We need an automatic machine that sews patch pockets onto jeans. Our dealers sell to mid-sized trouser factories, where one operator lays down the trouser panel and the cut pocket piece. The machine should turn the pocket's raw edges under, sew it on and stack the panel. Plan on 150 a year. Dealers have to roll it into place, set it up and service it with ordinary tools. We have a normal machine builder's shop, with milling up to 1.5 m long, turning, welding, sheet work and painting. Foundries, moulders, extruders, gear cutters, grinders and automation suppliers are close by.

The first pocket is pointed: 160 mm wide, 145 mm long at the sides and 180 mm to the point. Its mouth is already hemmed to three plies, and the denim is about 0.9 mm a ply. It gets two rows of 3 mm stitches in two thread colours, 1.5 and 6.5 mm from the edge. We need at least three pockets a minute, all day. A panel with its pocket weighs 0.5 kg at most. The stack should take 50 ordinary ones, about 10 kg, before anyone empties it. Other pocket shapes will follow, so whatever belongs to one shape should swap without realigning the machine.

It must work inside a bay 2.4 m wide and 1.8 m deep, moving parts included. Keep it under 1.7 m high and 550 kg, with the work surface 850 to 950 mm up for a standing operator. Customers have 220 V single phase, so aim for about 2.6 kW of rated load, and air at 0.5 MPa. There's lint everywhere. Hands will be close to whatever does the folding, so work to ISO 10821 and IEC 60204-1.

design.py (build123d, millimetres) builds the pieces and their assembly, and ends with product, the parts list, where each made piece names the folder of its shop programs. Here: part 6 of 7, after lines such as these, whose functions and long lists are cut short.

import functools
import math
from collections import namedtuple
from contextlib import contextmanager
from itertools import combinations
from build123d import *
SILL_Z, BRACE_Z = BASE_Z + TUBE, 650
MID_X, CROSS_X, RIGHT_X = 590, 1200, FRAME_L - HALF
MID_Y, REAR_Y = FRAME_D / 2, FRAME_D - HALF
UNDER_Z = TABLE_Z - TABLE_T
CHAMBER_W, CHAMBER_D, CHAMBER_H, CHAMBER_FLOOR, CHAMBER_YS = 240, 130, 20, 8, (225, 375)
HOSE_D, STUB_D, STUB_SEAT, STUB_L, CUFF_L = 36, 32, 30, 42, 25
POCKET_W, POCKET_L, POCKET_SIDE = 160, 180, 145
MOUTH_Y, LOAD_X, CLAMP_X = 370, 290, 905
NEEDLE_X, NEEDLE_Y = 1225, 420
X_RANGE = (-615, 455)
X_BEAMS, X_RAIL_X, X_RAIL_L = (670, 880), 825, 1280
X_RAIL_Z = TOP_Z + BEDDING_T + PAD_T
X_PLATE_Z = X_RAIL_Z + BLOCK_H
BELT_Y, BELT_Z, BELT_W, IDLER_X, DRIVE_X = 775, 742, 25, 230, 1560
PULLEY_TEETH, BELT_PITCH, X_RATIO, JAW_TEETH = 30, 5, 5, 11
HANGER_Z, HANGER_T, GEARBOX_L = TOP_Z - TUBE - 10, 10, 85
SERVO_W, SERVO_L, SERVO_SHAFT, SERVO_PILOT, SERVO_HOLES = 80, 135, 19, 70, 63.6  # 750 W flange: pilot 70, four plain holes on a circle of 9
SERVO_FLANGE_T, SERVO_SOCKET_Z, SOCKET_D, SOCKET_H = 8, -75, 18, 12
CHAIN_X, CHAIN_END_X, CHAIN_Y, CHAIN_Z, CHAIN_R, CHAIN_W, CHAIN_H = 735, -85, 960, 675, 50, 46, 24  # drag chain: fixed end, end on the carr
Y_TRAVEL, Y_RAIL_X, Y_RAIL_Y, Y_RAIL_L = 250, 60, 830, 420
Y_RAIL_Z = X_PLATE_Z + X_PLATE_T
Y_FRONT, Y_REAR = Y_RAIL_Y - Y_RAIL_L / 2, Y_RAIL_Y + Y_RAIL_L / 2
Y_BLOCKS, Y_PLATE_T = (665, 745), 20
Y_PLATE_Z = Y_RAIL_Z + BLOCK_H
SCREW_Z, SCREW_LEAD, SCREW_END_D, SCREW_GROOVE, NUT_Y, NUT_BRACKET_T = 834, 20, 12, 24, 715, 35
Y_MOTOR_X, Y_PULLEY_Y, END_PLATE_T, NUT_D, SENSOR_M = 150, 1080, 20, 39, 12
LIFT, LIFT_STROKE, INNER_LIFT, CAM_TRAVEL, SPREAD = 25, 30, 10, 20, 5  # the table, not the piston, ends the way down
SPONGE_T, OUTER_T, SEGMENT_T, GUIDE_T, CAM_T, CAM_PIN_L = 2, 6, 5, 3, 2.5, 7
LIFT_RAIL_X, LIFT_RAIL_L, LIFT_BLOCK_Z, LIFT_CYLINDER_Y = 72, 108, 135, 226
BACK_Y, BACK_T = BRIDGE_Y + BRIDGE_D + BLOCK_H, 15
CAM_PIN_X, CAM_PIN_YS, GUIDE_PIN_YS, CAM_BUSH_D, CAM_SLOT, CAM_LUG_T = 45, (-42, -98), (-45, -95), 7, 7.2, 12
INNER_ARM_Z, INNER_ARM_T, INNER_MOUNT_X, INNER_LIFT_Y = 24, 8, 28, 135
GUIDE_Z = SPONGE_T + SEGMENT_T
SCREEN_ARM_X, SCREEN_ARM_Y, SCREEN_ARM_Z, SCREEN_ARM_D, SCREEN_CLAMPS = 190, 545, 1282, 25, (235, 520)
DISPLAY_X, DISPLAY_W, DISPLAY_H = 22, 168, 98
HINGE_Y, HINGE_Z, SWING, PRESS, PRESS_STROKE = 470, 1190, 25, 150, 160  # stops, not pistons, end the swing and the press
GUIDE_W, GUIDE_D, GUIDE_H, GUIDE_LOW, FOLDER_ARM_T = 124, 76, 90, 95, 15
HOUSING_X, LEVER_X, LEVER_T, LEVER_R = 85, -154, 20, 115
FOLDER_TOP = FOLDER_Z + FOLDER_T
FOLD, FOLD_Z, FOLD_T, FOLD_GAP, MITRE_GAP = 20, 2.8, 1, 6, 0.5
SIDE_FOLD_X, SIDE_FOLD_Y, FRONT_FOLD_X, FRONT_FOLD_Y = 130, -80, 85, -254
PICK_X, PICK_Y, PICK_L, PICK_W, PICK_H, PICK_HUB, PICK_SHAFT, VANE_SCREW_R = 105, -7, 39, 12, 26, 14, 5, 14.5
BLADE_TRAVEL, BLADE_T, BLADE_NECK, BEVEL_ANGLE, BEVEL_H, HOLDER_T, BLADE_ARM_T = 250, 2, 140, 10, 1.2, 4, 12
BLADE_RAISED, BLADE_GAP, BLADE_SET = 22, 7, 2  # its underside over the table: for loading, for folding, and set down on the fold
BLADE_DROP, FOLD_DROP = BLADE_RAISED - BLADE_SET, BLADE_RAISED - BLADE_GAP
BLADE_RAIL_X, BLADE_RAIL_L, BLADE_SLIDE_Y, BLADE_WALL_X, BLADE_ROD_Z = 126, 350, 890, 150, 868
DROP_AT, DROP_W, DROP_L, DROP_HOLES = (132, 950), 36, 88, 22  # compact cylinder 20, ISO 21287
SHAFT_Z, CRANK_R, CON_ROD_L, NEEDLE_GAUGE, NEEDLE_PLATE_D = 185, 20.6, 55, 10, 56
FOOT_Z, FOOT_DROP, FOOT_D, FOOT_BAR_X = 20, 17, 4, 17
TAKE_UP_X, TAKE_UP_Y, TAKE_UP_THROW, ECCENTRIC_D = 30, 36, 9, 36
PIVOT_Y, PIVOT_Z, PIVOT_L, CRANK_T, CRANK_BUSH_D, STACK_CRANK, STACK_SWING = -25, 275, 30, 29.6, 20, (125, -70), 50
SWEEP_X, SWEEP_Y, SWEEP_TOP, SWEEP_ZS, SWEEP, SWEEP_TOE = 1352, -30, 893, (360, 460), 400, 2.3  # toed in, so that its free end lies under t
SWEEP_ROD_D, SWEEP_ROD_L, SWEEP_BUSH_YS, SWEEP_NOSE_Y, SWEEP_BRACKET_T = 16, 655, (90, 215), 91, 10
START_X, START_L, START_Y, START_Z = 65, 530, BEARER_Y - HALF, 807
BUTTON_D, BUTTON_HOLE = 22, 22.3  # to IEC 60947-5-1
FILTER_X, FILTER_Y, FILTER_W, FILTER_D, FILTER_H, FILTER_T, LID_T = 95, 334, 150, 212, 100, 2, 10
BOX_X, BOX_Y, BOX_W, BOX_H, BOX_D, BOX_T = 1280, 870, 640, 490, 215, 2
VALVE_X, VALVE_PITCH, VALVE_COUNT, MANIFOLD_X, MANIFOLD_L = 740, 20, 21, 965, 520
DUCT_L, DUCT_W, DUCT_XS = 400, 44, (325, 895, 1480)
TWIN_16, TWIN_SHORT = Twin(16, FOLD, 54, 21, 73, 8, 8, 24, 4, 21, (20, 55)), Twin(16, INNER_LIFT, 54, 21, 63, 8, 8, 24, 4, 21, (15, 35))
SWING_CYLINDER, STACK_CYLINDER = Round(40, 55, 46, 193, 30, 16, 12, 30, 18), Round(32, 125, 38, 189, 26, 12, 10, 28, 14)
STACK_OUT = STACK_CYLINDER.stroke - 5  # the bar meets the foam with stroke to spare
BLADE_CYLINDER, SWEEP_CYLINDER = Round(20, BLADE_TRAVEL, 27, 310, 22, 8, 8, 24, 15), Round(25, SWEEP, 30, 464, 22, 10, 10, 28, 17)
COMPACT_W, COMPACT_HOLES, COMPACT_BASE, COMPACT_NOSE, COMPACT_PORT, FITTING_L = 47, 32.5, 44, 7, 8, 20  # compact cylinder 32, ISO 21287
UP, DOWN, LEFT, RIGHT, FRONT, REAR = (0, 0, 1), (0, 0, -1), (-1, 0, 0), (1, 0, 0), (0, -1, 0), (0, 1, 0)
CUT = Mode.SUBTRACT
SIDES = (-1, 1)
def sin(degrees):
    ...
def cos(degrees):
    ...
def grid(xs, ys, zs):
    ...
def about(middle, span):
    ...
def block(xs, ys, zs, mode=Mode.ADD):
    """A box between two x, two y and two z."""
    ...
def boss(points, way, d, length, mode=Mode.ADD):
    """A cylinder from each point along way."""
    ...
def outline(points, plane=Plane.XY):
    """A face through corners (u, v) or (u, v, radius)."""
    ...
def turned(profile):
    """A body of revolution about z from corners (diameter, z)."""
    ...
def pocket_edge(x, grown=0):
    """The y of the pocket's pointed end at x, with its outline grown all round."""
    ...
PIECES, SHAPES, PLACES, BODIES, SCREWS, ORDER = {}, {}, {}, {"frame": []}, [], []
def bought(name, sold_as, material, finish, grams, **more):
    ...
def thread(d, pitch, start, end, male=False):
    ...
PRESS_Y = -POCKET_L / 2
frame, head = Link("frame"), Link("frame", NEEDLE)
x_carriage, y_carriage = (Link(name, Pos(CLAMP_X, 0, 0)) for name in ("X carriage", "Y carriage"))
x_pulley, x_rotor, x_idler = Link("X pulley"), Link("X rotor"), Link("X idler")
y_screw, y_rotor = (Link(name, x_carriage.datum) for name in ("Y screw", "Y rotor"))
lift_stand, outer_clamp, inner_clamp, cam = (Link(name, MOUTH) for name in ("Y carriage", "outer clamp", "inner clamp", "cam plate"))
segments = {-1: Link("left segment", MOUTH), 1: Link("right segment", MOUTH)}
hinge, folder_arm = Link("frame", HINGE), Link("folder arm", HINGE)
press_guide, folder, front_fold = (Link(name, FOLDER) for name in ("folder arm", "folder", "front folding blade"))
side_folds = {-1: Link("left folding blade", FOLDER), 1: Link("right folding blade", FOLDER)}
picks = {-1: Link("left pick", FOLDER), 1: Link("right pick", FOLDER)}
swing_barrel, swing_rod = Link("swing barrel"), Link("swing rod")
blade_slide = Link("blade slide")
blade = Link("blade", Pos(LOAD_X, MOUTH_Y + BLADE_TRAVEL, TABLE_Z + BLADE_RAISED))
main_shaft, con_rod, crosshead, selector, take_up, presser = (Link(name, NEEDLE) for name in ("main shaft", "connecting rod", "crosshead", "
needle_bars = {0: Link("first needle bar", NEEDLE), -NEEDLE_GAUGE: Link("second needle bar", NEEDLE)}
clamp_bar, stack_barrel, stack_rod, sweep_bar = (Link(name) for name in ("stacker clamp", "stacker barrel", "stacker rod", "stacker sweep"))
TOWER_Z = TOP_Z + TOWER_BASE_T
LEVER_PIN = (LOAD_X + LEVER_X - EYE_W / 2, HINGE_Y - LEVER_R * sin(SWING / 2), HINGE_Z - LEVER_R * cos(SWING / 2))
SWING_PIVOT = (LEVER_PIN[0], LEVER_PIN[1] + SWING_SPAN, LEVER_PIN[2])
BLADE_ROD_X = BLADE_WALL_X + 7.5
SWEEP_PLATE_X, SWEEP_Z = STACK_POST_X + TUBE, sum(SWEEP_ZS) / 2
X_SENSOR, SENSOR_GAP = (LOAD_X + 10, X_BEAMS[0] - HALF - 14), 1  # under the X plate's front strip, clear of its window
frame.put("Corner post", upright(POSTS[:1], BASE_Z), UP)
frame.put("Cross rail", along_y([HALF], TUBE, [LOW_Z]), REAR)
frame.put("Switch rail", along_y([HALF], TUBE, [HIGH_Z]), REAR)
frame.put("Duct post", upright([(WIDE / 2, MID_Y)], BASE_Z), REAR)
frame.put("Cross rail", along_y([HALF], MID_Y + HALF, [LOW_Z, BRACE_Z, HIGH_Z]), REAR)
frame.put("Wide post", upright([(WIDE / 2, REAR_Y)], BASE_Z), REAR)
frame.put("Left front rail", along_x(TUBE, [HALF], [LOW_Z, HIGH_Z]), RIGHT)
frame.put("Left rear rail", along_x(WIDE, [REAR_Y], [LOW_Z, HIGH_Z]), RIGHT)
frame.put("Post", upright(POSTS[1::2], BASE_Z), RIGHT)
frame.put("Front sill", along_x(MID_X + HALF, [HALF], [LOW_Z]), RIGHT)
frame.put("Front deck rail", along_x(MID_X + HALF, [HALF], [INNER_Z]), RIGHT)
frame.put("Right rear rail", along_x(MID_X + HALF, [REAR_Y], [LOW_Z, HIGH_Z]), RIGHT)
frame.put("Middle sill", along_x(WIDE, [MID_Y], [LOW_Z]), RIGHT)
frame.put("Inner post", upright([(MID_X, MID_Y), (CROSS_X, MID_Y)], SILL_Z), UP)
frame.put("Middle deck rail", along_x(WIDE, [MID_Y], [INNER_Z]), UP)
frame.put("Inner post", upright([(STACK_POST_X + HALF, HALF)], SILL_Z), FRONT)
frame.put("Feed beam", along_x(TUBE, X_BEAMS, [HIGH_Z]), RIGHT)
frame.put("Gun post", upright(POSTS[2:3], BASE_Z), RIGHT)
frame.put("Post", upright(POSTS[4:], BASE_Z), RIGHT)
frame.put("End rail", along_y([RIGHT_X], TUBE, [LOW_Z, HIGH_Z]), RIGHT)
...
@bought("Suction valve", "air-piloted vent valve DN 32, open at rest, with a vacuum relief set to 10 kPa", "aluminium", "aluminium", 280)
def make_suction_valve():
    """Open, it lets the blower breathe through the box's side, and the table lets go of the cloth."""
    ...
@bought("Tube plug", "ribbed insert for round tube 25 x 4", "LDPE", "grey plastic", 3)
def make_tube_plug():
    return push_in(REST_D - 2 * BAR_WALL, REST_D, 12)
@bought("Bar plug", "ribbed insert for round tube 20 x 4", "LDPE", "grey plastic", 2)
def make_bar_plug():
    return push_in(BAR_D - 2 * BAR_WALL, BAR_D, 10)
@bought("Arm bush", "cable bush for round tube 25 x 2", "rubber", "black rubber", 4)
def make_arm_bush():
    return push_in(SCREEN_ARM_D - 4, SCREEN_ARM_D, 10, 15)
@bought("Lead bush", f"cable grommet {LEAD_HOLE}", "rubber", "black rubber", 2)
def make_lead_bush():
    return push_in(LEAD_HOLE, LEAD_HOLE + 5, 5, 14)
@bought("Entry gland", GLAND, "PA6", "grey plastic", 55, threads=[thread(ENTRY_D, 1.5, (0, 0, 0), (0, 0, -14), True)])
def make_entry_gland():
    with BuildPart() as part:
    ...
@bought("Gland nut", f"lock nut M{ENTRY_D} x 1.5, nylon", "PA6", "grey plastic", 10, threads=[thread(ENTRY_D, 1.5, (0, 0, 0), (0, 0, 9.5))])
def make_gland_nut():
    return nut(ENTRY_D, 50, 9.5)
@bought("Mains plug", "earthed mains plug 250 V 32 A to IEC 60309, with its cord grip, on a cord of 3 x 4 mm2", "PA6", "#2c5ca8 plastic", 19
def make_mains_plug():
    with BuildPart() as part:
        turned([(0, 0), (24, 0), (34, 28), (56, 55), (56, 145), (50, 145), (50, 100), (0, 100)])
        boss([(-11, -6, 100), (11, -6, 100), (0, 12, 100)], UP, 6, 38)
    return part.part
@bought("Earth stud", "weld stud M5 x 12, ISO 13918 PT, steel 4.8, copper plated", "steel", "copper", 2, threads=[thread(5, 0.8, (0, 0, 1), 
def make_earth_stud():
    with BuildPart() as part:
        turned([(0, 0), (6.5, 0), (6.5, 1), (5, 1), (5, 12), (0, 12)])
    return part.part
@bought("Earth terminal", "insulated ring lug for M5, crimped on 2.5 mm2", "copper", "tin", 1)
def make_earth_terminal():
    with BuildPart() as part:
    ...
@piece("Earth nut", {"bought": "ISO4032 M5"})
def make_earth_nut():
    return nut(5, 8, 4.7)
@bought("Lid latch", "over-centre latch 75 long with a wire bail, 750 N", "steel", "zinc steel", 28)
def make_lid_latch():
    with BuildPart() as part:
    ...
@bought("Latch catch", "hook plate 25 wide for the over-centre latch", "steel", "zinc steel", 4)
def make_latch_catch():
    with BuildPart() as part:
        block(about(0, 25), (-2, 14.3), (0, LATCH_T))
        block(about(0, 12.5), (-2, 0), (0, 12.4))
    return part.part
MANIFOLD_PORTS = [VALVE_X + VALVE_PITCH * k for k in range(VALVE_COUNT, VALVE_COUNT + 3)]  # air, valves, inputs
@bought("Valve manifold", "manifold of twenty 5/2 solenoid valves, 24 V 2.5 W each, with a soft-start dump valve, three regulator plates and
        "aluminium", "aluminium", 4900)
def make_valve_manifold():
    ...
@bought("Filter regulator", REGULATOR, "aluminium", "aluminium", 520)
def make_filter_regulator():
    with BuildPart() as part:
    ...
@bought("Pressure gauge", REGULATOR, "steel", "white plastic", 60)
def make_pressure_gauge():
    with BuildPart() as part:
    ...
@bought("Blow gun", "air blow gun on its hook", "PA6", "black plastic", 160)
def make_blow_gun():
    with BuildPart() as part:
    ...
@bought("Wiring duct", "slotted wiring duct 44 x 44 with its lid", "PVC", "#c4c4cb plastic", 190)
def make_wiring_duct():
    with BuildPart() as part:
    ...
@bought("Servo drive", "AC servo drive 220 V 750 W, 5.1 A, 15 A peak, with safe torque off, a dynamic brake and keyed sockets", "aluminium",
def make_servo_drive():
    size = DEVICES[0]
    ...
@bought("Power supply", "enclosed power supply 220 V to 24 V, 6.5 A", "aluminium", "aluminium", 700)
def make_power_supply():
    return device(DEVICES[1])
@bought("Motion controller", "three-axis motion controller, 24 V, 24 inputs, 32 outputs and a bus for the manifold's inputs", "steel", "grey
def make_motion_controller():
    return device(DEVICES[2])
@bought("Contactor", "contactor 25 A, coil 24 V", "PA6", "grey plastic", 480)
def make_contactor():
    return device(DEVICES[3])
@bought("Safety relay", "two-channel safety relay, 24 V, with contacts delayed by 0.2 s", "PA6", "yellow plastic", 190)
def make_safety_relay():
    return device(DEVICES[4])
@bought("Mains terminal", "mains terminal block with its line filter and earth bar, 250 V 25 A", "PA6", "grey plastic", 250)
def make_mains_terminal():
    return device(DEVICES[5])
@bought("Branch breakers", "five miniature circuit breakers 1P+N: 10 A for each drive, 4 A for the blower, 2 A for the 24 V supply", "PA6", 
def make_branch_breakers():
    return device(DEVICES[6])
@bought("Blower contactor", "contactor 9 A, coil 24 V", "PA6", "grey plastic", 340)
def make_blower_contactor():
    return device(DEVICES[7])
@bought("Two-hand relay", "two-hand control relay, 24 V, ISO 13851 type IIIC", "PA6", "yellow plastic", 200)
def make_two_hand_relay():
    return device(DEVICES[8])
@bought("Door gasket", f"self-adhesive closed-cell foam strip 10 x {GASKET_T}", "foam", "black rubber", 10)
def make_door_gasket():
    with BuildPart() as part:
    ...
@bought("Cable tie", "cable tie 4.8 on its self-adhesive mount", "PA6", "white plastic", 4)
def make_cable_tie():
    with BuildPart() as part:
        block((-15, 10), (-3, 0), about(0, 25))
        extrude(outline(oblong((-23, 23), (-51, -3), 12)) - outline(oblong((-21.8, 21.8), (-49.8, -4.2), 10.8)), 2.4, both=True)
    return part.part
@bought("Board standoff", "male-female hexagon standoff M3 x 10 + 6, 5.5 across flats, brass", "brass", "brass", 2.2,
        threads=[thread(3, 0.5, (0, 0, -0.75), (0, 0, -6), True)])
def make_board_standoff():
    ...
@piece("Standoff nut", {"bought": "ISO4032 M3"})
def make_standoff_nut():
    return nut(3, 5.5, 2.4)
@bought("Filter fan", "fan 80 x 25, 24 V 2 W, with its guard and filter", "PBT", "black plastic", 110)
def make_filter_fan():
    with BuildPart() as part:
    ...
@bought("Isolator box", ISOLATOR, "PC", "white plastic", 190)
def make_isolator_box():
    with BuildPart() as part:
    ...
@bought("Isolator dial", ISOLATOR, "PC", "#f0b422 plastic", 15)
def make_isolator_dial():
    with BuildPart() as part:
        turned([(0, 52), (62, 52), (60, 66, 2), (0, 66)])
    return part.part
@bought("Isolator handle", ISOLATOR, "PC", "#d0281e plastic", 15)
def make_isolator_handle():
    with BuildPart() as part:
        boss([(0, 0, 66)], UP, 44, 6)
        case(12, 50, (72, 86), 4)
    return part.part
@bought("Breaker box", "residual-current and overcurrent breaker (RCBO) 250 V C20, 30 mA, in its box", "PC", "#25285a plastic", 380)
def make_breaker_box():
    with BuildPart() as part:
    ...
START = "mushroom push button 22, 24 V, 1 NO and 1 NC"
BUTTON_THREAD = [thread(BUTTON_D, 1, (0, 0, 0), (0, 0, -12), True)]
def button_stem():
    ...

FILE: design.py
def mushroom():
    turned([(0, 10), (22, 10), (22, 16), (40, 18), (40, 26, 3), (20, 29, 20), (0, 29)])


@bought("Start button", START, "PA6", "black plastic", 35, threads=BUTTON_THREAD)
def make_start_button():
    with BuildPart() as part:
        button_stem()
    return part.part


@bought("Start button cap", START, "PA6", "#2f8a48 plastic", 10)
def make_start_button_cap():
    with BuildPart() as part:
        mushroom()
    return part.part


@bought("Emergency stop", "emergency stop button 22, 2 NC, turn to release", "PA6", "#c0282e plastic", 50, threads=BUTTON_THREAD)
def make_emergency_stop():
    with BuildPart() as part:
        button_stem()
        mushroom()
    return part.part


@bought("Reset button", "flush push button 22, 24 V, 1 NO", "stainless steel", "stainless steel", 35, threads=BUTTON_THREAD)
def make_reset_button():
    with BuildPart() as part:
        turned([(0, -30), (20, -30), (20, -12), (BUTTON_D, -12), (BUTTON_D, 0), (26, 0), (24, 3), (17, 3), (17, 4), (0, 4)])
    return part.part


@bought("Button nut", "panel nut M22 x 1", "brass", "nickel", 6, threads=[thread(BUTTON_D, 1, (0, 0, 0), (0, 0, 4))])
def make_button_nut():
    return nut(BUTTON_D, 26, 4)


STATION = "emergency stop station, 2 NC, turn to release"


@bought("Stop station box", STATION, "ABS", "#b9b6b0 plastic", 170)
def make_stop_station_box():
    with BuildPart() as part:
        case(54, 116, (-68, 0), 4)
    return part.part


@bought("Stop station button", STATION, "PA6", "#d8483c plastic", 20)
def make_stop_station_button():
    with BuildPart() as part:
        boss([(0, 0, 0)], UP, 29, 10)
        mushroom()
    return part.part


PANEL = "touch panel 7 inch, 24 V 8 W"


@bought("Touch screen", PANEL, "ABS", "black plastic", 480)
def make_touch_screen():
    with BuildPart() as part:
        case(DISPLAY_W + 10, DISPLAY_H + 26, (-28, 0), 3)
        block(about(0, DISPLAY_W - 4), about(0, DISPLAY_H - 4), (-2, 0), CUT)
    return part.part


@bought("Touch screen glass", PANEL, "glass", "#d4d8ee plastic", 80)
def make_touch_screen_glass():
    with BuildPart() as part:
        block(about(0, DISPLAY_W - 4), about(0, DISPLAY_H - 4), (-2, 0))
    return part.part


PEDAL = "foot switch, 24 V, 1 NO"


@bought("Pedal base", PEDAL, "steel", "grey paint", 420)
def make_pedal_base():
    with BuildPart() as part:
        extrude(outline([(-95, 0), (95, 0), (95, 34, 3), (-95, 10, 3)], Plane.YZ), 43, both=True)
    return part.part


@bought("Pedal tread", PEDAL, "rubber", "black rubber", 180)
def make_pedal_tread():
    with BuildPart() as part:
        extrude(outline([(-95, 10), (95, 34), (95, 46, 4), (-95, 22, 4)], Plane.YZ), 45, both=True)
    return part.part


# ---------------------------------------------------------------- Joins

WELDMENTS = [
    ["Post", "Corner post", "Gun post", "Duct post", "Wide post", "Chain trough", "Inner post", "Cross rail", "Switch rail", "Head rail", "Box rail", "Left front rail", "Left rear rail", "Front sill", "Front deck rail",
     "Right rear rail", "Middle sill", "Middle deck rail", "Feed beam", "End rail", "Tube cap", "Gun post cap", "Foot plate", "Blower shelf", "Idler hanger", "Drive hanger",
     "Sensor tab", "Tower base", "Nose bracket", "Short table post", "Table post", "Table bearer", "Side bearer", "Side tie", "Table brace", "Start bar", "Button cap",
     "Tower front post", "Tower rear post", "Tower front beam", "Tower rear beam", "Tower tie", "Hinge pad", "Swing lug", "Hood front post", "Hood right post",
     "Hood left post", "Stacker post", "Sweep plate", "Sweep bracket"],
    ["Stacker upright", "Tube cap", "Pivot pad", "Stacker lug", "Lower rest bar", "Rest bar"],
    ["Hood left half", "Hood right half"], ["Filter box", "Filter box front", "Filter box end", "Filter box top", "Box stub"], ["Screen case", "Screen arm"], ["Blank tray", "Tray flange", "Tray post"]]

def seams(names):
    """A weld wherever two pieces of one weldment meet."""
    copies = [(f"{name}-{k}", shape, shape.bounding_box()) for name in names for k, shape in enumerate((at * SHAPES[name]() for at in PLACES[name]), 1)]
    return [[a, b, "weld"] for (a, one, box), (b, other, near) in combinations(copies, 2)
            if sum(min(p, q) - max(r, s) > 5 for p, q, r, s in zip(box.max, near.max, box.min, near.min)) >= 2
            and all(min(p, q) - max(r, s) > -0.3 for p, q, r, s in zip(box.max, near.max, box.min, near.min)) and one.distance_to(other) < 0.3]


def copy_under(name, place):
    """The copy of a piece that lies just under a place."""
    box = SHAPES[name]().bounding_box()
    return next(f"{name}-{k}" for k, at in enumerate(PLACES[name], 1)
                if all(low <= v <= high for v, low, high in zip((at.inverse() * place * Pos(0, 0, -1)).position, box.min, box.max)))


def in_turn(name, others, how):
    """Joins each copy of a piece to one of the others."""
    return [[f"{name}-{k}", other, how] for k, other in enumerate(others, 1)]


JOINS = [
    *in_turn("Hose stub", ["Filter lid-1", "Suction chamber-1", "Suction chamber-2"], "glue"),
    *in_turn("Hose clip", ["Blower-1", "Box stub-1", "Box stub-2", "Hose stub-1", "Hose stub-2", "Hose stub-3"], "clamp"),
    *in_turn("Lint filter", ["Filter lid-1"], "glue"),
    *in_turn("Lid gasket", ["Filter box top-1"], "glue"),
    *in_turn("Door gasket", ["Control box door-1"], "glue"),
    *in_turn("Cable tie", ["Tower front post-1"] * 2, "glue"),
    *in_turn("Pad bedding", ["Feed beam-1", "Feed beam-2"], "glue"),
    *[["Bobbin hatch-1", f"Hatch ledge-{k}", "rests"] for k in (1, 2)],
    *in_turn("Dowel pin", ["Column-1"] * 2 + ["Blade arm-1"] * 2 + ["Clamp arm-1", "Clamp arm-2"] + ["Folder plate-1"] * 2, "press"),
    *in_turn("Pick hub", ["Corner pick-1", "Corner pick-2"], "weld"),
    *in_turn("Outer sponge", ["Outer clamp plate-1"], "glue"),
    *in_turn("Centre sponge", ["Centre segment-1"], "glue"),
    *in_turn("Side sponge", ["Side segment-1", "Side segment-2"], "glue"),
    *in_turn("Thick sleeve", ["Rest bar-1"], "glue"),
    *in_turn("Thin sleeve", ["Rest bar-1"], "glue"),
    *in_turn("Tube plug", ["Lower rest bar-1", "Rest bar-1"] * 2, "press"),
    *in_turn("Bar plug", ["Clamp bar-1"] * 2 + ["Sweep bar-1"] * 2, "press"),
    *in_turn("Arm bush", ["Screen arm-1"], "press"),
    *in_turn("Lead bush", ["Start bar-1"], "press"),
    *in_turn("Touch screen glass", ["Touch screen-1"], "glue"),
    *in_turn("Blade clip", ["Centre blade-1"] * 2, "weld"),
    *in_turn("Blade holder", ["Centre blade-1"], "weld"),
    *in_turn("Ball bush", ["Guide block-1"] * 2, "glue"),
    *in_turn("Crank bush", ["Stacker crank-1"] * 2, "press"),
    *in_turn("Thrust bearing outer ring", ["Rear bearing plate-1"] * 2, "press"),
    *in_turn("Thrust bearing inner ring", ["Ball screw-1"] * 2, "press"),
    *in_turn("Screw bearing inner ring", ["Ball screw-1"], "press"),
    *in_turn("Hinge bearing outer ring", ["Hinge housing-1", "Hinge housing-2"], "press"),
    *in_turn("Hinge bearing inner ring", ["Hinge shaft-1"] * 2, "press"),
    *in_turn("Earth stud", ["Control box-1", "Box rail-2", "Control box door-1"], "weld")]

# ---------------------------------------------------------------- Axes

JOINTS, DRIVES = [], []


def joint(name, kind, on, moves, at, axis, span=None, **more):
    """at and axis are taken from the datum of the link that moves."""
    JOINTS.append({"name": name, "type": kind, "on": on.name, "moves": moves.name, "at": moves.point(at), "axis": moves.way(axis), **({"range": list(span)} if span else {}), **more})


def drive(name, fixed, moving, rated, peak, speed):
    DRIVES.append({"joint": name, "by": [fixed, moving], "rated": rated, "peak": peak, "speed": speed})


def air(name, cylinder, bore, rod, speed, copy=1, pistons=1, lever=1, mpa=0.5):
    """A cylinder's pull and its push, less a tenth for its seals."""
    pull, push = (round(0.9 * mpa * pistons * lever * math.pi / 4 * (bore ** 2 - d ** 2), 1) for d in (rod, 0))
    drive(name, f"{cylinder} body-{copy}", f"{cylinder} rod-{copy}", pull, push, speed)


def loop(first, second, at, axis, **more):
    return {"between": [first.name, second.name], "at": second.point(at), "axis": second.way(axis), **more}


X_PER_TURN, FOOT_DOWN = PULLEY_TEETH * BELT_PITCH, {"presser foot": FOOT_DROP}
CLAMP_PASSES = {"blade drop": BLADE_DROP, "clamp lift": BLADE_SET + BLADE_T + 1, "feed Y": 120}
joint("feed X", "slide", frame, x_carriage, (0, X_BEAMS[0], X_RAIL_Z + 10), RIGHT, X_RANGE, after=CLAMP_PASSES)
joint("X pulley", "hinge", frame, x_pulley, (DRIVE_X, BELT_Y, HANGER_Z - 10), UP)
joint("X rotor", "hinge", frame, x_rotor, (DRIVE_X, BELT_Y, HANGER_Z - GEARBOX_L - 10), UP)
joint("X idler", "hinge", frame, x_idler, IDLER, UP)
joint("feed Y", "slide", x_carriage, y_carriage, (Y_RAIL_X, Y_BLOCKS[0], Y_RAIL_Z + 10), REAR, (0, Y_TRAVEL))
joint("Y screw", "hinge", x_carriage, y_screw, (0, Y_REAR + 10, SCREW_Z), REAR)
joint("Y rotor", "hinge", x_carriage, y_rotor, (Y_MOTOR_X, Y_REAR + 10, SCREW_Z), REAR)
joint("clamp lift", "slide", y_carriage, outer_clamp, (LIFT_RAIL_X, BACK_Y - 10, LIFT_BLOCK_Z), UP, (0, LIFT))
joint("inner lift", "slide", outer_clamp, inner_clamp, (0, INNER_LIFT_Y - 10, 50), UP, (0, INNER_LIFT))
joint("inner cam", "slide", inner_clamp, cam, (0, 45, 40), REAR, (0, CAM_TRAVEL))
joint("folder swing", "hinge", frame, folder_arm, (0, 0, 0), RIGHT, (0, SWING))
joint("swing barrel", "hinge", frame, swing_barrel, SWING_PIVOT, RIGHT)
joint("swing rod", "slide", swing_barrel, swing_rod, tuple(SWING_NOSE.position), REAR, (0, SWING_CYLINDER.stroke))
joint("folder press", "slide", folder_arm, folder, (0, PRESS_Y, GUIDE_LOW + GUIDE_H / 2), DOWN, (0, PRESS))
joint("front fold", "slide", folder, front_fold, (FRONT_FOLD_X, FRONT_FOLD_Y, FOLDER_TOP + 10), REAR, (0, FOLD))
for side, hand in zip(SIDES, ("left", "right")):
    joint(f"{hand} segment", "slide", inner_clamp, segments[side], (side * CAM_PIN_X, CAM_PIN_YS[0], GUIDE_Z), (-side, 0, 0), (0, SPREAD))
    joint(f"{hand} fold", "slide", folder, side_folds[side], (side * SIDE_FOLD_X, SIDE_FOLD_Y, FOLDER_TOP + 10), (-side, 0, 0), (0, FOLD))
    joint(f"{hand} pick", "hinge", folder, picks[side], (side * PICK_X, PICK_Y, PICK_TOP + 4), (0, 0, side), (0, 90))
joint("blade travel", "slide", frame, blade_slide, (BLADE_RAIL_X, BLADE_SLIDE_Y, TOWER_Z + 10), FRONT, (0, BLADE_TRAVEL))
joint("blade drop", "slide", blade_slide, blade_carrier, (BLADE_WALL_X - 10, BLADE_SLIDE_Y, DROP_BLOCK.position.Z), DOWN, (0, BLADE_DROP))
joint("main shaft", "hinge", frame, main_shaft, (100, 0, SHAFT_Z), RIGHT, after=FOOT_DOWN)
joint("connecting rod", "hinge", main_shaft, con_rod, (12, 0, SHAFT_Z + CRANK_R), RIGHT)
joint("crosshead", "slide", frame, crosshead, (0, CROSS_GUIDE_Y, CROSS_Z), DOWN, (0, 2 * CRANK_R), after=FOOT_DOWN)
joint("needle selection", "slide", frame, selector, (SELECT_ROD[0] - 1, 33, SELECT_ROD[1]), REAR, (0, NEEDLE_GAUGE))
for y, bar in needle_bars.items():  # the shuttle hook is left out
    joint(bar.name, "slide", selector, bar, (0, y, 75), DOWN, (0, 2 * CRANK_R), after={**FOOT_DOWN, "needle selection": -y})
joint("take-up lever", "hinge", frame, take_up, (TAKE_UP_X + 1.5, TAKE_UP_Y, SHAFT_Z), RIGHT)
joint("presser foot", "slide", frame, presser, (FOOT_BAR_X, 0, 70), DOWN, (0, FOOT_DROP))
joint("stacker clamp", "hinge", frame, clamp_bar, (CLAMP_BAR_X, PIVOT_Y, PIVOT_Z), RIGHT, (0, STACK_SWING))
joint("stacker barrel", "hinge", frame, stack_barrel, STACK_PIVOT, RIGHT)
joint("stacker rod", "slide", stack_barrel, stack_rod, tuple(STACK_NOSE.position), tuple(-Vector(STACK_WAY)), (0, STACK_OUT))
joint("stacker sweep", "slide", frame, sweep_bar, (SWEEP_X, SWEEP_BUSH_YS[0], SWEEP_ZS[0]), FRONT, (0, SWEEP))

LOOPS = [loop(folder_arm, swing_rod, LEVER_PIN, RIGHT), loop(clamp_bar, stack_rod, CRANK_PIN, RIGHT), loop(con_rod, crosshead, (12, 0, CROSS_Z), RIGHT),
         loop(take_up, main_shaft, (TAKE_UP_X + 1.5, TAKE_UP_THROW, SHAFT_Z), RIGHT, type="slot", along=list(REAR)),
         *[loop(cam, segments[side], (side * CAM_PIN_X, CAM_PIN_YS[0], CAM_Z + CAM_T / 2), UP, type="slot", along=[side * SPREAD, CAM_TRAVEL, 0]) for side in SIDES]]
FOLLOWERS = [{"joint": bar.name, "between": [f"Needle bar-{k}", "Needle crosshead-1"], "pushed": True} for k, bar in enumerate(needle_bars.values(), 1)]
STOPS = [{"joint": "folder swing", "at": SWING, "between": ["Swing lever-1", "Folder stop-1"]}, {"joint": "folder press", "at": PRESS, "between": ["Rod yoke-1", "Press stop-1"]}]
COUPLES = [
    {"follows": "X pulley", "drive": "feed X", "ratio": 360 / X_PER_TURN, "between": ["X drive pulley-1", "Belt jaw-1"], "belt": "X belt-1"},
    {"follows": "X idler", "drive": "X pulley", "between": ["Idler wheel-1", "X drive pulley-1"], "belt": "X belt-1"},
    {"follows": "X rotor", "drive": "X pulley", "ratio": X_RATIO, "between": ["X servo rotor-1", "Gearbox output-1"], "unit": True},
    {"follows": "Y screw", "drive": "feed Y", "ratio": -360 / SCREW_LEAD, "between": ["Ball screw-1", "Ball nut-1"], "unit": True},
    {"follows": "Y rotor", "drive": "Y screw", "between": ["Motor pulley-1", "Screw pulley-1"], "belt": "Y belt-1"}]

drive("feed X", "X servo stator-1", "X servo rotor-1", 475, 1430, 1000)  # 2.39 N m through 5 : 1 on a pulley of 150 mm a turn
drive("feed Y", "Y servo stator-1", "Y servo rotor-1", 650, 1950, 800)  # 2.39 N m on a lead of 20
drive("main shaft", "Head motor stator-1", "Main shaft-1", 1.8, 5.4, 2800 * 6)  # the feed keeps up with stitches of 3 mm to 1900 a minute, and the controller slows the head to suit
drive("needle selection", "Needle frame cylinder-1", "Needle frame-1", 30, 35, 50)
drive("presser foot", "Presser cylinder-1", "Presser foot-1", 22, 35, 200)
drive("clamp lift", "Lift cylinder body-1", "Lift cylinder rod-1", 311, 311, 125)  # it lifts at 0.5 MPa, and presses with 145 N at 0.2 MPa
air("inner lift", "Inner lift cylinder", 16, 8, 100, pistons=2, mpa=0.2)
air("inner cam", "Cam cylinder", 16, 8, 100, pistons=2)
air("folder swing", "Swing cylinder", 40, 16, 50, lever=LEVER_R * cos(SWING / 2) / 1000)
air("folder press", "Press cylinder", 32, 12, 300)
air("front fold", "Folding cylinder", 16, 8, 100, pistons=4)  # two cylinders on one valve, listed as one drive
air("blade travel", "Blade cylinder", 20, 8, 500)
air("blade drop", "Drop cylinder", 20, 10, 100)
air("stacker clamp", "Stacker cylinder", STACK_CYLINDER.bore, STACK_CYLINDER.rod, 80, lever=0.12)  # its least lever, with the bar shut
air("stacker sweep", "Sweep cylinder", 25, 10, 800, mpa=0.2)
for k, hand in enumerate(("left", "right"), 1):
    air(f"{hand} fold", "Folding cylinder", 16, 8, 100, copy=2 + k, pistons=2)
    drive(f"{hand} pick", f"Pick actuator body-{k}", f"Pick actuator rod-{k}", 0.32, 0.32, 450)

# ---------------------------------------------------------------- Cables, air tubes and hoses


def cable(d, finish, *legs):
    """Each leg is a link and the points that are fast to it."""
    spots = [(link.name, Vector(link.point(point))) for link, *points in legs for point in points]
    ways = [(spots[min(k + 1, len(spots) - 1)][1] - here).normalized() + (here - spots[max(k - 1, 0)][1]).normalized() if 0 < k < len(spots) - 1
            else spots[k + (k == 0)][1] - spots[k - (k > 0)][1] for k, (_, here) in enumerate(spots)]
    return {"d": d, "finish": finish, "through": [[name, list(here), [round(v, 3) for v in way.normalized()]] for (name, here), way in zip(spots, ways)]}


def out_of_box(x, z, entry, dx, dz):
    """From the underside of a unit in the control box, out through one of its glands."""
    hole = BOX_X - BOX_ENTRIES[entry][0] + dx
    down = [(x, 900, z), (x, 902, z - 15), (x, 960, z - 62), (hole, 1010, 290)] if z > 300 else [(x, 900, z), (x, 900, z - 15)]
    return [*down, (hole, 975, 208 + dz), (hole, 900, 200 + dz), (hole, 815, 200 + dz)]


def jumper(d, start, end, level=None):
    """A lead between two units in the control box; it runs across at the height level, or straight."""
    knees = [(a[0] + (b[0] - a[0]) / 4, a[1], level) for a, b in ((start, end), (end, start))] if level else []
    return cable(d, LEAD, (frame, start, *knees, end))


def trunk(dy, dz):
    """From the control box through the ducts on the middle sill, round its inner post, to their left end."""
    y, z = MID_Y + dy, SILL_Z + 22 + dz
    left, middle = (about(x, DUCT_L) for x in DUCT_XS[:2])
    return [(1230, 700 + dy, z + 8), (1150, y + 30, z), (middle[1], y, z), (middle[1] - 40, y, z), (middle[0] + 40, y, z), (middle[0], y, z),
            (MID_X + 40, y + 40, z), (MID_X, y + 52, z), (MID_X - 30, y + 36 - dy, z), (left[1] - 6, y, z), (left[1] - 60, y, z), (left[0] + 40, y, z)]


def to_screen(dx, dz):
    """From the duct's end up the tower, and through the screen's arm."""
    tower = [(112, 511, 300), (92, 513, 700), (92, 513, 1100), (100, 508, 1240), (130, 535, 1280)]
    return [(116 - dx, 546, 190 + dz)] + [(x + dx, y, z + dz) for x, y, z in tower] + grid((SCREEN_ARM_X, 230, 680, 698), [SCREEN_ARM_Y], [SCREEN_ARM_Z + dz])


def chain(dy):
    """The legs of a lead through the drag chain of feed X."""
    y, bend = CHAIN_Y + dy, CHAIN_X + 350
    return ((frame, (CHAIN_X - 95, y - 70, CHAIN_Z - 5), *grid((CHAIN_X - 60, CHAIN_X - 20, *range(CHAIN_X + 25, bend, 75), bend), [y], [CHAIN_Z]), (bend + CHAIN_R, y, CHAIN_Z + CHAIN_R)),
            (x_carriage, *grid((bend - CLAMP_X, CHAIN_END_X + 25, CHAIN_END_X - 16), [y], [CHAIN_Z + 2 * CHAIN_R])))


def valve(k, drop=0):
    """The outlet of one valve of the manifold."""
    x = VALVE_X + VALVE_PITCH * k
    return [(x, 508, 705), (x, 508, 680 - drop)]


def manifold_port(k):
    """The last points of a lead into one of the manifold's sockets."""
    return grid([MANIFOLD_PORTS[k]], [508], (660, 705 - SOCKET_H))


def head_socket(k):
    """The last points of a lead into one of the head's sockets."""
    x, y, z = head.point(HEAD_SOCKETS[k])
    return [(x - 3, y + 65, z - 14), (x, y + 30, z), (x, y + SOCKET_H, z)]


def coil(spine, radius, turns):
    """Points of a coiled hose round a spine."""
    path = Edge.make_spline([Vector(point) for point in spine])
    count = 6 * turns
    places = [(path @ (k / count), path % (k / count), 60 * k) for k in range(count + 1)]
    return [tuple(round(v, 1) for v in at + (Vector(REAR) * cos(turn) + way.cross(Vector(REAR)) * sin(turn)) * radius) for at, way, turn in places]


HOSE, AIR, PALE_AIR, LEAD, EARTH, CONDUIT = "#a89e9c plastic", "#3f8fd0 plastic", "#a9c4ec plastic", "black rubber", "#9ab428 plastic", "#8a8a94 plastic"
STUB_END = UNDER_Z - CHAMBER_H + CHAMBER_FLOOR - STUB_L
X_SOCKET, Y_SOCKET = DRIVE_X - SERVO_W / 2 - SOCKET_H, Y_MOTOR_X + SERVO_W / 2 + SOCKET_H
PORT_REACH = COMPACT_W / 2 + FITTING_L
FITTING_Z, INNER_PORT_Z = FOLDER_TOP + 38, INNER_ARM_TOP + 1 + TWIN_SHORT.plate + INNER_LIFT + TWIN_SHORT.length

# Supply: 220 V by a 32 A plug, through the isolator and the RCBO (C20, 30 mA) to the mains terminal; the loads add to 18.8 A. From the terminal
# a 2 A breaker feeds the 24 V 6.5 A supply, and two 25 A contactors in series feed the other breakers: 10 A for each of the three servo drives
# (5.1 A, 15 A peak), and 4 A for the blower (2.7 A), which the controller switches by its own contactor. Box, door and frame each have an earth
# lead from the terminal's earth bar; motors and blower are earthed through their cables. Each drive reaches its motor and encoder by one
# hybrid cable (X, Y, head). No axis has a holding brake, and none is loaded by weight.
# Both emergency stops open the safety relay: the drives brake at once (feed X from 1 m/s in 12 mm), and 0.2 s later it drops the contactors
# and the air dump valve; if the mains fail, the drives' dynamic brakes stop the feed. Both start buttons go by two channels to the two-hand relay,
# which feeds the second valve board (swing, press, folds, picks): the folder closes only while both are held. The blade's valves are on the
# first board, so that it stays out while the blank is loaded and until the clamp has taken it. The pedal works the suction only.
# 24 V feeds the controller, the touch panel, the fan, the laser markers and the two valve boards, whose outputs switch the valves (0.1 A each)
# through one multicore; among them the suction valve's pilot and the head's needle shift, presser lift, trimmer, wiper and tension release.
# Pedal, home switches and thread-break sensor are inputs of the controller; the reed switches end on the manifold's input module, which reports
# by its bus lead, and feed X is released only when they show folder, blade and clamp clear.
CABLES = [
    # Suction: filter box to blower, and to both chambers
    cable(HOSE_D, HOSE, (frame, (FILTER_X, FILTER_Y, SHELF_Z + LID_STUB_Z + STUB_L), (FILTER_X + 2, FILTER_Y, 340), (150, 345, 390), (215, 365, 340), (262, 386, 240),
                         (318, 394, 209), (342, 394, 208))),
    cable(HOSE_D, HOSE, (frame, (210, 264, 216), (235, 260, 215), (330, 190, 200), (440, 140, 192), (545, 140, 205), (592, 150, 330), (550, 155, 520), (470, 175, 665),
                         (330, 215, 745), (LOAD_X, CHAMBER_YS[0], 825), (LOAD_X, CHAMBER_YS[0], STUB_END))),
    cable(HOSE_D, HOSE, (frame, (210, 404, 216), (235, 410, 216), (330, 480, 225), (460, 492, 270), (575, 492, 400), (590, 480, 540), (500, 440, 670), (330, 385, 745),
                         (LOAD_X, CHAMBER_YS[1], 825), (LOAD_X, CHAMBER_YS[1], STUB_END))),
    # Motors: feed X, feed Y, head
    cable(9, LEAD, (frame, *out_of_box(1550, 425, 0, 0, 0), (1535, 775, 245), (1470, BELT_Y, 400), (1462, BELT_Y, 510),
                    *grid((X_SOCKET - 20, X_SOCKET), [BELT_Y], [X_MOTOR.position.Z + SERVO_SOCKET_Z]))),
    cable(9, LEAD, (frame, *out_of_box(1480, 425, 1, 0, 0), (1410, 765, 280), (1100, 770, 500), (700, 800, 620)), *chain(10),
          (x_carriage, (-128, 995, 777), (-100, 1026, 785), (90, 1025, 785), (205, 1005, 780), (248, 988, 800),
           *grid((Y_SOCKET + 20, Y_SOCKET), [MOTOR_PLATE_Y + SERVO_SOCKET_Z], [SCREW_Z]))),
    cable(9, LEAD, (frame, *out_of_box(1410, 425, 2, 7, 0), (1450, 700, 250), (1680, 612, 450), (1715, 610, 700), (1745, 606, 830), *head_socket(0))),
    # Mains: isolator to breaker, breaker to terminal, supply cord, blower
    cable(10, LEAD, (frame, (25, 140, 622), (25, 140, 600), (20, 170, 560), (20, 210, 560), (25, 225, 590), (25, 225, 607))),
    cable(10, LEAD, (frame, *out_of_box(1365, 275, 2, -7, -2), *trunk(-10, -8), (118, 535, 185), (112, 495, 260), (60, 430, 330), (55, 300, 470), (25, 260, 580),
                    (25, 260, 607))),
    cable(12, LEAD, (frame, (25, 120, 606), (25, 120, 590), (62, 135, 565), (75, 200, 680), (75, 470, 690), (112, 530, 685), (112, 620, 690), (112, 850, 690),
                    (112, 1000, 690), (112, 1080, 685), (112, 1110, 600), (112, 1120, 150), (135, 1122, 65), (200, 1085, 20),
                    (300, PLUG_AT[1], PLUG_AT[2]), PLUG_AT)),
    cable(8, LEAD, (frame, *out_of_box(1090, 385, 5, -6, 0), (1090, 720, 200), (900, 640, 200), (500, 600, 260), (420, 440, 400), (440, 350, 399), (465, 345, 391))),
    # Earth: box, door and frame
    cable(4, EARTH, (frame, (1338, 885, 275), (1334, 885, 254), (1299, 878, 256), (1295, 875, 282))),
    cable(4, EARTH, (frame, (1338, 902, 275), (1330, 920, 245), (1262, 1030, 240), (1255, 1077, 263), (1277, 1084, 270))),
    cable(4, EARTH, (frame, *out_of_box(1390, 275, 1, -9, -7), (1470, 792, 176), (1498, 775, 165), (1500, 758, 163))),
    # 24 V: valves, reed switches, the head's sensor, touch panel, its emergency stop and reset, start buttons, stop station, pedal, home switches, laser markers
    cable(8, LEAD, (frame, (1200, 888, 262), *out_of_box(1200, 250, 3, 0, 8), (1200, 700, 300), (1130, 590, 540), (1160, 505, 610), *manifold_port(1))),
    cable(6, LEAD, (frame, *out_of_box(1222, 425, 4, -6, 0), (1180, 700, 320), (1145, 590, 530), (1175, 500, 590), *manifold_port(2))),
    cable(5, LEAD, (frame, *out_of_box(1258, 425, 4, 6, 0), (1260, 750, 260), (1660, 625, 470), (1700, 622, 700), (1712, 612, 830), *head_socket(1))),
    cable(6, LEAD, (frame, *out_of_box(1240, 425, 3, -8, 0), *trunk(0, -8), *to_screen(0, -3), (712, 558, 1282), (740, 561, 1282), (765, 558, 1282), (785, 550, 1282))),
    cable(4, LEAD, (frame, *out_of_box(1442, 250, 2, -8, 9), *trunk(10, 6), *to_screen(-7, 3), (704, 556, 1300), (716, 563, 1322), (728, 556, 1325))),
    cable(3, LEAD, (frame, (735, 556, 1320), (732, 562, 1305), (722, 558, 1292), (720, 550, 1285))),
    cable(6, LEAD, (frame, *out_of_box(1005, 375, 5, 6, 0), (1190, 770, 190), *trunk(10, -8), (114, 556, 195), (125, 505, 330), (150, 300, 640), (300, 90, 790), (330, 30, START_Z),
                    (330, -5, START_Z), (300, -15, START_Z), (98, -15, START_Z))),
    cable(4, LEAD, (frame, (98, -21, START_Z), (330, -26, START_Z), (562, -21, START_Z))),
    cable(6, LEAD, (frame, *out_of_box(1432, 250, 2, 0, 9), *trunk(-10, 6), (120, 535, 205), (135, 480, 350), (90, 200, 700), (60, 90, 830), (0, 75, 855),
                    (STOP_BOX[0] + 27, 75, 860))),
    cable(5, CONDUIT, (frame, *out_of_box(1180, 425, 3, 0, -8), (1260, 700, 110), (1150, 580, 92), (680, 550, 95), (610, 470, 92), (610, 300, 92), (620, 160, 85),
                       (690, 90, 8), (782, -24, 3), (754, -109, 3), (640, -50, 6), (562, -100, 22), (552.5, -125.7, 22))),
    cable(4, LEAD, (frame, *out_of_box(1140, 425, 3, -7, 8), (1100, 760, 260), (500, 720, 560), (320, 640, 690), (*X_SENSOR, 735), (*X_SENSOR, X_PLATE_Z - 59))),
    cable(4, LEAD, (frame, *out_of_box(1128, 425, 3, 8, -8), (1300, 780, 200), (1240, 765, 260), (1000, 790, 520), (705, 815, 625)), *chain(0),
          (x_carriage, (-120, 947, 770), (-119, 927, 785), (-110, 908, 812), (-108, 880, 822), (-108, 848, 812), (-92, 825, 790),
           (60, 810, 785), (86, 784, 783), (*Y_SENSOR, 791), (*Y_SENSOR, Y_PLATE_Z - 59))),
    cable(4, LEAD, (frame, *out_of_box(1320, 430, 2, 0, -9), *trunk(0, 6), (118, 548, 207), (120, 512, 300), (99, 513, 700), (99, 513, 1040), (101, 513, 1090), (109, 530, 1112),
                    (125, 545, 1118), (200, 542, 1118), (235, 512, 1118), (MARKER_XS[0], PAD_Y - 6, MARKER_Z - 6))),
    cable(3, LEAD, (frame, (MARKER_XS[0] + 6, PAD_Y - 6, MARKER_Z), (MARKER_XS[0] + 25, PAD_Y - 6, MARKER_Z + 4), (MARKER_XS[1] - 25, PAD_Y - 8, MARKER_Z + 4),
                    (MARKER_XS[1] - 6, PAD_Y - 8, MARKER_Z))),
    # In the control box: mains to the contactors, breakers, drives and supply; 24 V and signals to the controller, relays, fan and boards
    jumper(6, (1385, 895, 325), (1495, 895, 340), 372), jumper(6, (1500, 935, 340), (1545, 935, 340), 368),
    cable(6, LEAD, (frame, (1562, 940, 340), (1560, 970, 372), (1500, 1030, 400), (1310, 1040, 435), (1130, 1030, 470), (1092, 950, 495), (1090, 930, 522.5))),
    cable(5, LEAD, (frame, (1345, 895, 325), (1343, 925, 362), (1290, 1030, 395), (1090, 1030, 485), (1042, 950, 498), (1040, 930, 522.5))),
    jumper(6, (1085, 895, 607.5), (1400, 890, 585), 630), jumper(5, (1040, 930, 607.5), (1345, 935, 580), 632), jumper(5, (1075, 895, 522.5), (1075, 895, 465)),
    jumper(3, (1120, 900, 445), (1102.5, 900, 445)), jumper(4, (1005, 910, 475), (1120, 910, 500), 498), jumper(4, (1005, 900, 375), (1112, 892, 322), 358),
    jumper(6, (1130, 885, 425), (1068, 888, 344), 370), jumper(5, (1140, 885, 425), (1020, 888, 344), 362), jumper(6, (1050, 888, 256), (1160, 888, 256), 236),
    jumper(5, (1550, 900, 585), (1490, 900, 585), 603), jumper(5, (1470, 900, 585), (1410, 900, 585), 603),
    jumper(5, (1315, 895, 580), (1255, 895, 585), 603), jumper(5, (1308, 890, 430), (1262, 890, 322)), jumper(4, (1352, 950, 430), (1430, 950, 350)),
    jumper(4, (1440, 945, 350), (1485, 945, 340), 368), jumper(3, (1340, 975, 430), (1600, 975, 386), 402), jumper(5, (1230, 905, 585), (1395, 915, 585), 610),
    jumper(6, (1215, 885, 425), (1215, 888, 344)), jumper(6, (1170, 885, 425), (1170, 888, 344)), jumper(5, (1170, 888, 256), (1215, 888, 256), 236),
    # Air: the regulator feeds the manifold and the blow gun. Most cylinders' two tubes and their reed switches' leads are drawn as one
    cable(8, AIR, (frame, (1455, 40, 660), (1430, 42, 658), (1390, 120, 660), (1190, 430, 625), (1162, 495, 630), *manifold_port(0))),
    cable(8, AIR, (frame, (1605, 40, 665), (1630, 42, 660), (1740, 80, 625), (1775, 200, 690), (1775, 400, 700), (1775, 900, 700), (1735, 1060, 690), (1735, 1110, 680))),
    cable(6, AIR, (frame, (1520, 40, 645), (1522, 42, 620), (1560, 55, 550),
                   *coil([(1615, 62, 520), (1618, 62, 400), (1622, 62, 305), (1655, 62, 262), (1700, 62, 268), (1715, 62, 305)], 22, 20), (1735, 45, 350), (1735, 39, 395))),
    # Folder: conduit to the junction blocks on its arm and its plate; front and side cylinders, picks, press, swing
    cable(20, CONDUIT, (frame, *valve(0, 15), (690, 495, 600), (200, 485, 610), (82, 490, 720), (78, 490, 1015), (86, 485, 1150), (120, 460, 1228)),
          (folder_arm, (-112, -45, 38), (-90, -75, 20))),
    cable(24, CONDUIT, (folder_arm, (-90, -145, 25), (-106, -164, 31), (-144, -227, 45), (-157, -301, 46), (-129, -365, 21)),
          (folder, (-73, -282, 107), (-23, -243, 68), (-1, -174, 49), (0, PLATE_MANIFOLD_Y - 23, 46))),
    *[cable(6, AIR, (folder, (side * 15, -134, FITTING_Z), (side * 20, -146, 86), (side * 55, -230, 78), (side * 70, -300, 68), (side * 100, -320, 62),
                     (side * 100, -320, FOLDER_TOP + TWIN_16.thick))) for side in SIDES],
    *[cable(6, AIR, (folder, (side * 27, -134, FITTING_Z), (side * 36, -137, 86), (side * 70, -130, 80), (side * 92, -97, 70),
                     (side * 92, -88, FOLDER_TOP + TWIN_16.thick))) for side in SIDES],
    *[cable(4, AIR, (folder, (side * 27, -118, FITTING_Z), (side * 36, -118, 82), (side * 100, -112, 82), (side * 135, -40, 80), (side * 115, 0, 74),
                     (side * PICK_X, PICK_Y, PICK_TOP + 22))) for side in SIDES],
    *[cable(6, AIR, (folder_arm, (-115, -110 + dy, 23), (-128, -112 + dy, 26), (-125, -190, 62), (-60, -250, 75)),
            (press_guide, (-15, -162, z + lead), *grid([0], (PRESS_Y - PORT_REACH - 14, PRESS_Y - PORT_REACH), [z])))
      for dy, z, lead in ((15, GUIDE_FLOOR + COMPACT_PORT, 22), (27, GUIDE_FLOOR + COMPACT_BASE + PRESS_STROKE - COMPACT_PORT, -22))],
    cable(6, AIR, (frame, *valve(1), (700, 480, 630), (220, 470, 635), (115, 495, 680), (98, 503, 760), (97, 503, 930), (97, 503, 1025), (103, 508, 1046), (106, 530, 1054),
                   (106, 600, 1048)), (swing_barrel, (112, 725, 1039), (124, 752, 1041), (128, 758, 1054.7))),
    # Centre blade: travel and drop; the suction valve's pilot
    cable(6, AIR, (frame, *valve(2), (720, 480, 640), (300, 310, 680), (165, 240, 800), *grid([BLADE_ROD_X], [236], (835, BLADE_ROD_Z - BLADE_CYLINDER.cap / 2)))),
    cable(6, AIR, (frame, *valve(3), (740, 600, 620), (400, 960, 640), (200, 1020, 720), (163, 1030, 820), (115, 1050, 900), (112, 1030, 1010), (112, 900, 1040)),
          (blade_slide, (125, 965, 1000), (130, 1020, 930), *grid(DROP_AT[:1], (1010, DROP_AT[1] + DROP_W / 2 + FITTING_L), [BLADE_DECK_Z + DROP_L / 2]))),
    cable(4, AIR, (frame, *valve(15, 20), (760, 420, 620), (660, 100, 680), (540, 62, 698), (400, 60, 725), (110, 60, 725), *grid([62], [62], (680, 620, 340, 290)),
                    (48, 110, 228), (47, 185, 216), (47, 216, 216))),
    # Clamp: through the drag chain and up the column to the inner lift, the cam and the lift
    cable(10, PALE_AIR, (frame, *valve(4), (790, 610, 650), (690, 790, 660)), *chain(-10), (x_carriage, (-124, 962, 790), (-124, 988, 815), (-119, 994, 870),
          (-112, 965, 970)),
          (y_carriage, (-95, 830, 1060), (-62, 775, 1088)), (lift_stand, (-80, 365, 182), (-118, 325, 176), (-125, 280, 165), (-125, 235, 150)),
          (outer_clamp, (-108, 165, 124), (-55, 120, 134), (-14, 123, 130), (-8, 124, INNER_PORT_Z))),
    cable(6, PALE_AIR, (outer_clamp, (8, 124, INNER_PORT_Z), (8, 116, 128), (10, 92, 116)), (inner_clamp, (10, 88, 75), (10, 90, INNER_ARM_TOP + TWIN_SHORT.thick))),
    cable(6, AIR, (lift_stand, (-66, 385, 182), (-62, 330, 205), (-55, 262, 218), (-45, 190, 212), (-20, 163, 208),
                   *grid([0], (168, LIFT_CYLINDER_Y - PORT_REACH), [STAND_TOP - COMPACT_PORT]))),
    # Stacker clamp and sweep; the head's five tubes in one sleeve
    *[cable(6, AIR, (frame, *valve(k, 30), (1050, 400, 560), port + (-33, 85, 30)), (stack_barrel, port + (-17, 20, -10), port))
      for k, port in zip((11, 12), STACK_PORTS)],
    cable(6, AIR, (frame, *valve(13), (1100, 470, 560), (1230, 495, 470), (1295, 540, 418), *grid((SWEEP_X - 32, SWEEP_X - 15), [547], [SWEEP_Z]))),
    cable(6, AIR, (frame, *valve(16), (1110, 440, 600), (1330, 200, 560), (1402, 120, 470), *grid((SWEEP_X + 38, SWEEP_X + 15), [99], [SWEEP_Z]))),
    cable(12, PALE_AIR, (frame, *valve(14), (1080, 600, 640), (1640, 612, 690), (1676, 606, 820), *head_socket(2)))]

# ---------------------------------------------------------------- One pocket: fold, fetch, sew and stack

EDGE_STITCH, SEAM_END = 1.5, -5
SEAM_Y, AT_NEEDLE, CLEAR_Y = NEEDLE_Y - MOUTH_Y, NEEDLE_X - CLAMP_X, 200
FOLDS = ("left fold", "right fold", "front fold")


def under_needle(x, y):
    return {"feed X": round(AT_NEEDLE - x, 1), "feed Y": round(SEAM_Y - y, 1)}


def seam(inset, side):
    """The corners of one row of stitches, from the pocket's mouth on that side."""
    edge = side * (POCKET_W / 2 - inset)
    return [(edge, SEAM_END), *[(x, pocket_edge(x, -inset)) for x in (edge, 0, -edge)], (-edge, SEAM_END)]


def sew(row, turns):
    return [{"move": FOOT_DOWN, "seconds": 0.1},
            *[{"move": {**under_needle(*corner), "main shaft": 360 * (turns + 2 * k)}, "seconds": 0.25, "steady": True} for k, corner in enumerate(row[1:], 1)],
            {"move": {"presser foot": 0}, "seconds": 0.1}]


FIRST_ROW, SECOND_ROW = seam(EDGE_STITCH, 1), seam(EDGE_STITCH + SPREAD, -1)

SHOW = [
    {"move": {"blade travel": BLADE_TRAVEL, "clamp lift": LIFT, "inner lift": INNER_LIFT, "stacker clamp": STACK_SWING}, "seconds": 0.6},
    {"move": {"blade drop": FOLD_DROP, "folder swing": SWING}, "seconds": 0.5},
    {"move": {"folder press": PRESS}, "seconds": 0.5},
    {"move": {**dict.fromkeys(FOLDS, FOLD), "left pick": 90, "right pick": 90}, "seconds": 0.3},
    {"move": {**dict.fromkeys(FOLDS, 0), "left pick": 0, "right pick": 0, "blade drop": BLADE_DROP - BLADE_SET}, "seconds": 0.2},  # the blade follows the fold down
    {"move": {"folder press": 0, "blade drop": BLADE_DROP}, "seconds": 0.5},
    {"move": {"folder swing": 0, "feed X": LOAD_X - CLAMP_X}, "seconds": 0.7},
    {"move": {"clamp lift": 0}, "seconds": 0.2},
    {"move": {"inner lift": BLADE_SET + BLADE_T}, "seconds": 0.1},  # the pad comes to rest on the pocket, and holds it while the blade is drawn out
    {"move": {"blade travel": 0}, "seconds": 0.5},
    {"move": {"inner lift": 0}, "seconds": 0.1},
    {"move": {"feed X": 0}, "seconds": 0.65},
    {"move": {"feed Y": CLEAR_Y}, "seconds": 0.25},
    {"move": {"feed X": under_needle(*FIRST_ROW[0])["feed X"]}, "seconds": 0.25},
    {"move": under_needle(*FIRST_ROW[0]), "seconds": 0.2},
    *sew(FIRST_ROW, 0),
    {"move": {"inner lift": INNER_LIFT}, "seconds": 0.1},  # the first row holds the pocket while the pad is narrowed
    {"move": {"inner cam": CAM_TRAVEL, "needle selection": NEEDLE_GAUGE, **under_needle(*SECOND_ROW[0])}, "seconds": 0.2},
    {"move": {"inner lift": 0}, "seconds": 0.1},
    *sew(SECOND_ROW, 8),
    {"move": {"feed Y": CLEAR_Y}, "seconds": 0.2},
    {"move": {"feed X": 0}, "seconds": 0.25},
    {"move": {"feed Y": 0}, "seconds": 0.25},
    {"move": {"stacker clamp": 0}, "seconds": 0.6},
    {"move": {"clamp lift": LIFT}, "seconds": 0.2},
    {"move": {"stacker sweep": SWEEP}, "seconds": 0.5}]


if __name__ == "__main__":
    assembly = Compound(children=[
        *[at * make_post() for at in PLACES["Post"]],  # Post
        *[at * make_corner_post() for at in PLACES["Corner post"]],  # Corner post
        *[at * make_gun_post() for at in PLACES["Gun post"]],  # Gun post
        *[at * make_duct_post() for at in PLACES["Duct post"]],  # Duct post
        *[at * make_wide_post() for at in PLACES["Wide post"]],  # Wide post
        *[at * make_inner_post() for at in PLACES["Inner post"]],  # Inner post
        *[at * make_cross_rail() for at in PLACES["Cross rail"]],  # Cross rail
        *[at * make_switch_rail() for at in PLACES["Switch rail"]],  # Switch rail
        *[at * make_head_rail() for at in PLACES["Head rail"]],  # Head rail
        *[at * make_box_rail() for at in PLACES["Box rail"]],  # Box rail
        *[at * make_left_front_rail() for at in PLACES["Left front rail"]],  # Left front rail
        *[at * make_left_rear_rail() for at in PLACES["Left rear rail"]],  # Left rear rail
        *[at * make_front_sill() for at in PLACES["Front sill"]],  # Front sill
        *[at * make_front_deck_rail() for at in PLACES["Front deck rail"]],  # Front deck rail
        *[at * make_right_rear_rail() for at in PLACES["Right rear rail"]],  # Right rear rail
        *[at * make_middle_sill() for at in PLACES["Middle sill"]],  # Middle sill
        *[at * make_middle_deck_rail() for at in PLACES["Middle deck rail"]],  # Middle deck rail
        *[at * make_feed_beam() for at in PLACES["Feed beam"]],  # Feed beam
        *[at * make_end_rail() for at in PLACES["End rail"]],  # End rail
        *[at * make_tube_cap() for at in PLACES["Tube cap"]],  # Tube cap
        *[at * make_gun_post_cap() for at in PLACES["Gun post cap"]],  # Gun post cap
        *[at * make_foot_plate() for at in PLACES["Foot plate"]],  # Foot plate
        *[at * make_blower_shelf() for at in PLACES["Blower shelf"]],  # Blower shelf
        *[at * make_rail_pad() for at in PLACES["Rail pad"]],  # Rail pad
        *[at * make_idler_hanger() for at in PLACES["Idler hanger"]],  # Idler hanger
        *[at * make_drive_hanger() for at in PLACES["Drive hanger"]],  # Drive hanger
        *[at * make_pulley_guard() for at in PLACES["Pulley guard"]],  # Pulley guard
        *[at * make_chain_trough() for at in PLACES["Chain trough"]],  # Chain trough
        *[at * make_chain_post() for at in PLACES["Chain post"]],  # Chain post
        *[at * make_idler_nut_plate() for at in PLACES["Idler nut plate"]],  # Idler nut plate
        *[at * make_sensor_tab() for at in PLACES["Sensor tab"]],  # Sensor tab
        *[at * make_short_table_post() for at in PLACES["Short table post"]],  # Short table post
        *[at * make_table_post() for at in PLACES["Table post"]],  # Table post
        *[at * make_table_bearer() for at in PLACES["Table bearer"]],  # Table bearer
        *[at * make_side_bearer() for at in PLACES["Side bearer"]],  # Side bearer
        *[at * make_side_tie() for at in PLACES["Side tie"]],  # Side tie
        *[at * make_table_brace() for at in PLACES["Table brace"]],  # Table brace
        *[at * make_start_bar() for at in PLACES["Start bar"]],  # Start bar
        *[at * make_button_cap() for at in PLACES["Button cap"]],  # Button cap
        *[at * make_tower_base() for at in PLACES["Tower base"]],  # Tower base
        *[at * make_tower_front_post() for at in PLACES["Tower front post"]],  # Tower front post
        *[at * make_tower_rear_post() for at in PLACES["Tower rear post"]],  # Tower rear post
        *[at * make_tower_front_beam() for at in PLACES["Tower front beam"]],  # Tower front beam
        *[at * make_tower_rear_beam() for at in PLACES["Tower rear beam"]],  # Tower rear beam
        *[at * make_tower_tie() for at in PLACES["Tower tie"]],  # Tower tie
        *[at * make_hinge_pad() for at in PLACES["Hinge pad"]],  # Hinge pad
        *[at * make_swing_lug() for at in PLACES["Swing lug"]],  # Swing lug
        *[at * make_nose_bracket() for at in PLACES["Nose bracket"]],  # Nose bracket
        *[at * make_hood_front_post() for at in PLACES["Hood front post"]],  # Hood front post
        *[at * make_hood_right_post() for at in PLACES["Hood right post"]],  # Hood right post
        *[at * make_hood_left_post() for at in PLACES["Hood left post"]],  # Hood left post
        *[at * make_hood_left_half() for at in PLACES["Hood left half"]],  # Hood left half
        *[at * make_hood_right_half() for at in PLACES["Hood right half"]],  # Hood right half
        *[at * make_rear_panel() for at in PLACES["Rear panel"]],  # Rear panel
        *[at * make_hood_end_panel() for at in PLACES["Hood end panel"]],  # Hood end panel
        *[at * make_tower_side_panel() for at in PLACES["Tower side panel"]],  # Tower side panel
        *[at * make_tower_lid() for at in PLACES["Tower lid"]],  # Tower lid
        *[at * make_screen_clamp() for at in PLACES["Screen clamp"]],  # Screen clamp
        *[at * make_screen_arm() for at in PLACES["Screen arm"]],  # Screen arm
        *[at * make_screen_case() for at in PLACES["Screen case"]],  # Screen case
        *[at * make_screen_back() for at in PLACES["Screen back"]],  # Screen back
        *[at * make_guard_block() for at in PLACES["Guard block"]],  # Guard block
        *[at * make_guard_rod() for at in PLACES["Guard rod"]],  # Guard rod
        *[at * make_tray_foot() for at in PLACES["Tray foot"]],  # Tray foot
        *[at * make_tray_arm() for at in PLACES["Tray arm"]],  # Tray arm
        *[at * make_tray_clamp() for at in PLACES["Tray clamp"]],  # Tray clamp
        *[at * make_tray_post() for at in PLACES["Tray post"]],  # Tray post
        *[at * make_tray_flange() for at in PLACES["Tray flange"]],  # Tray flange
        *[at * make_blank_tray() for at in PLACES["Blank tray"]],  # Blank tray
        *[at * make_front_loading_table() for at in PLACES["Front loading table"]],  # Front loading table
        *[at * make_rear_loading_table() for at in PLACES["Rear loading table"]],  # Rear loading table
        *[at * make_side_table() for at in PLACES["Side table"]],  # Side table
        *[at * make_sewing_table() for at in PLACES["Sewing table"]],  # Sewing table
        *[at * make_bobbin_hatch() for at in PLACES["Bobbin hatch"]],  # Bobbin hatch
        *[at * make_hatch_ledge() for at in PLACES["Hatch ledge"]],  # Hatch ledge
        *[at * make_table_edge_bar() for at in PLACES["Table edge bar"]],  # Table edge bar
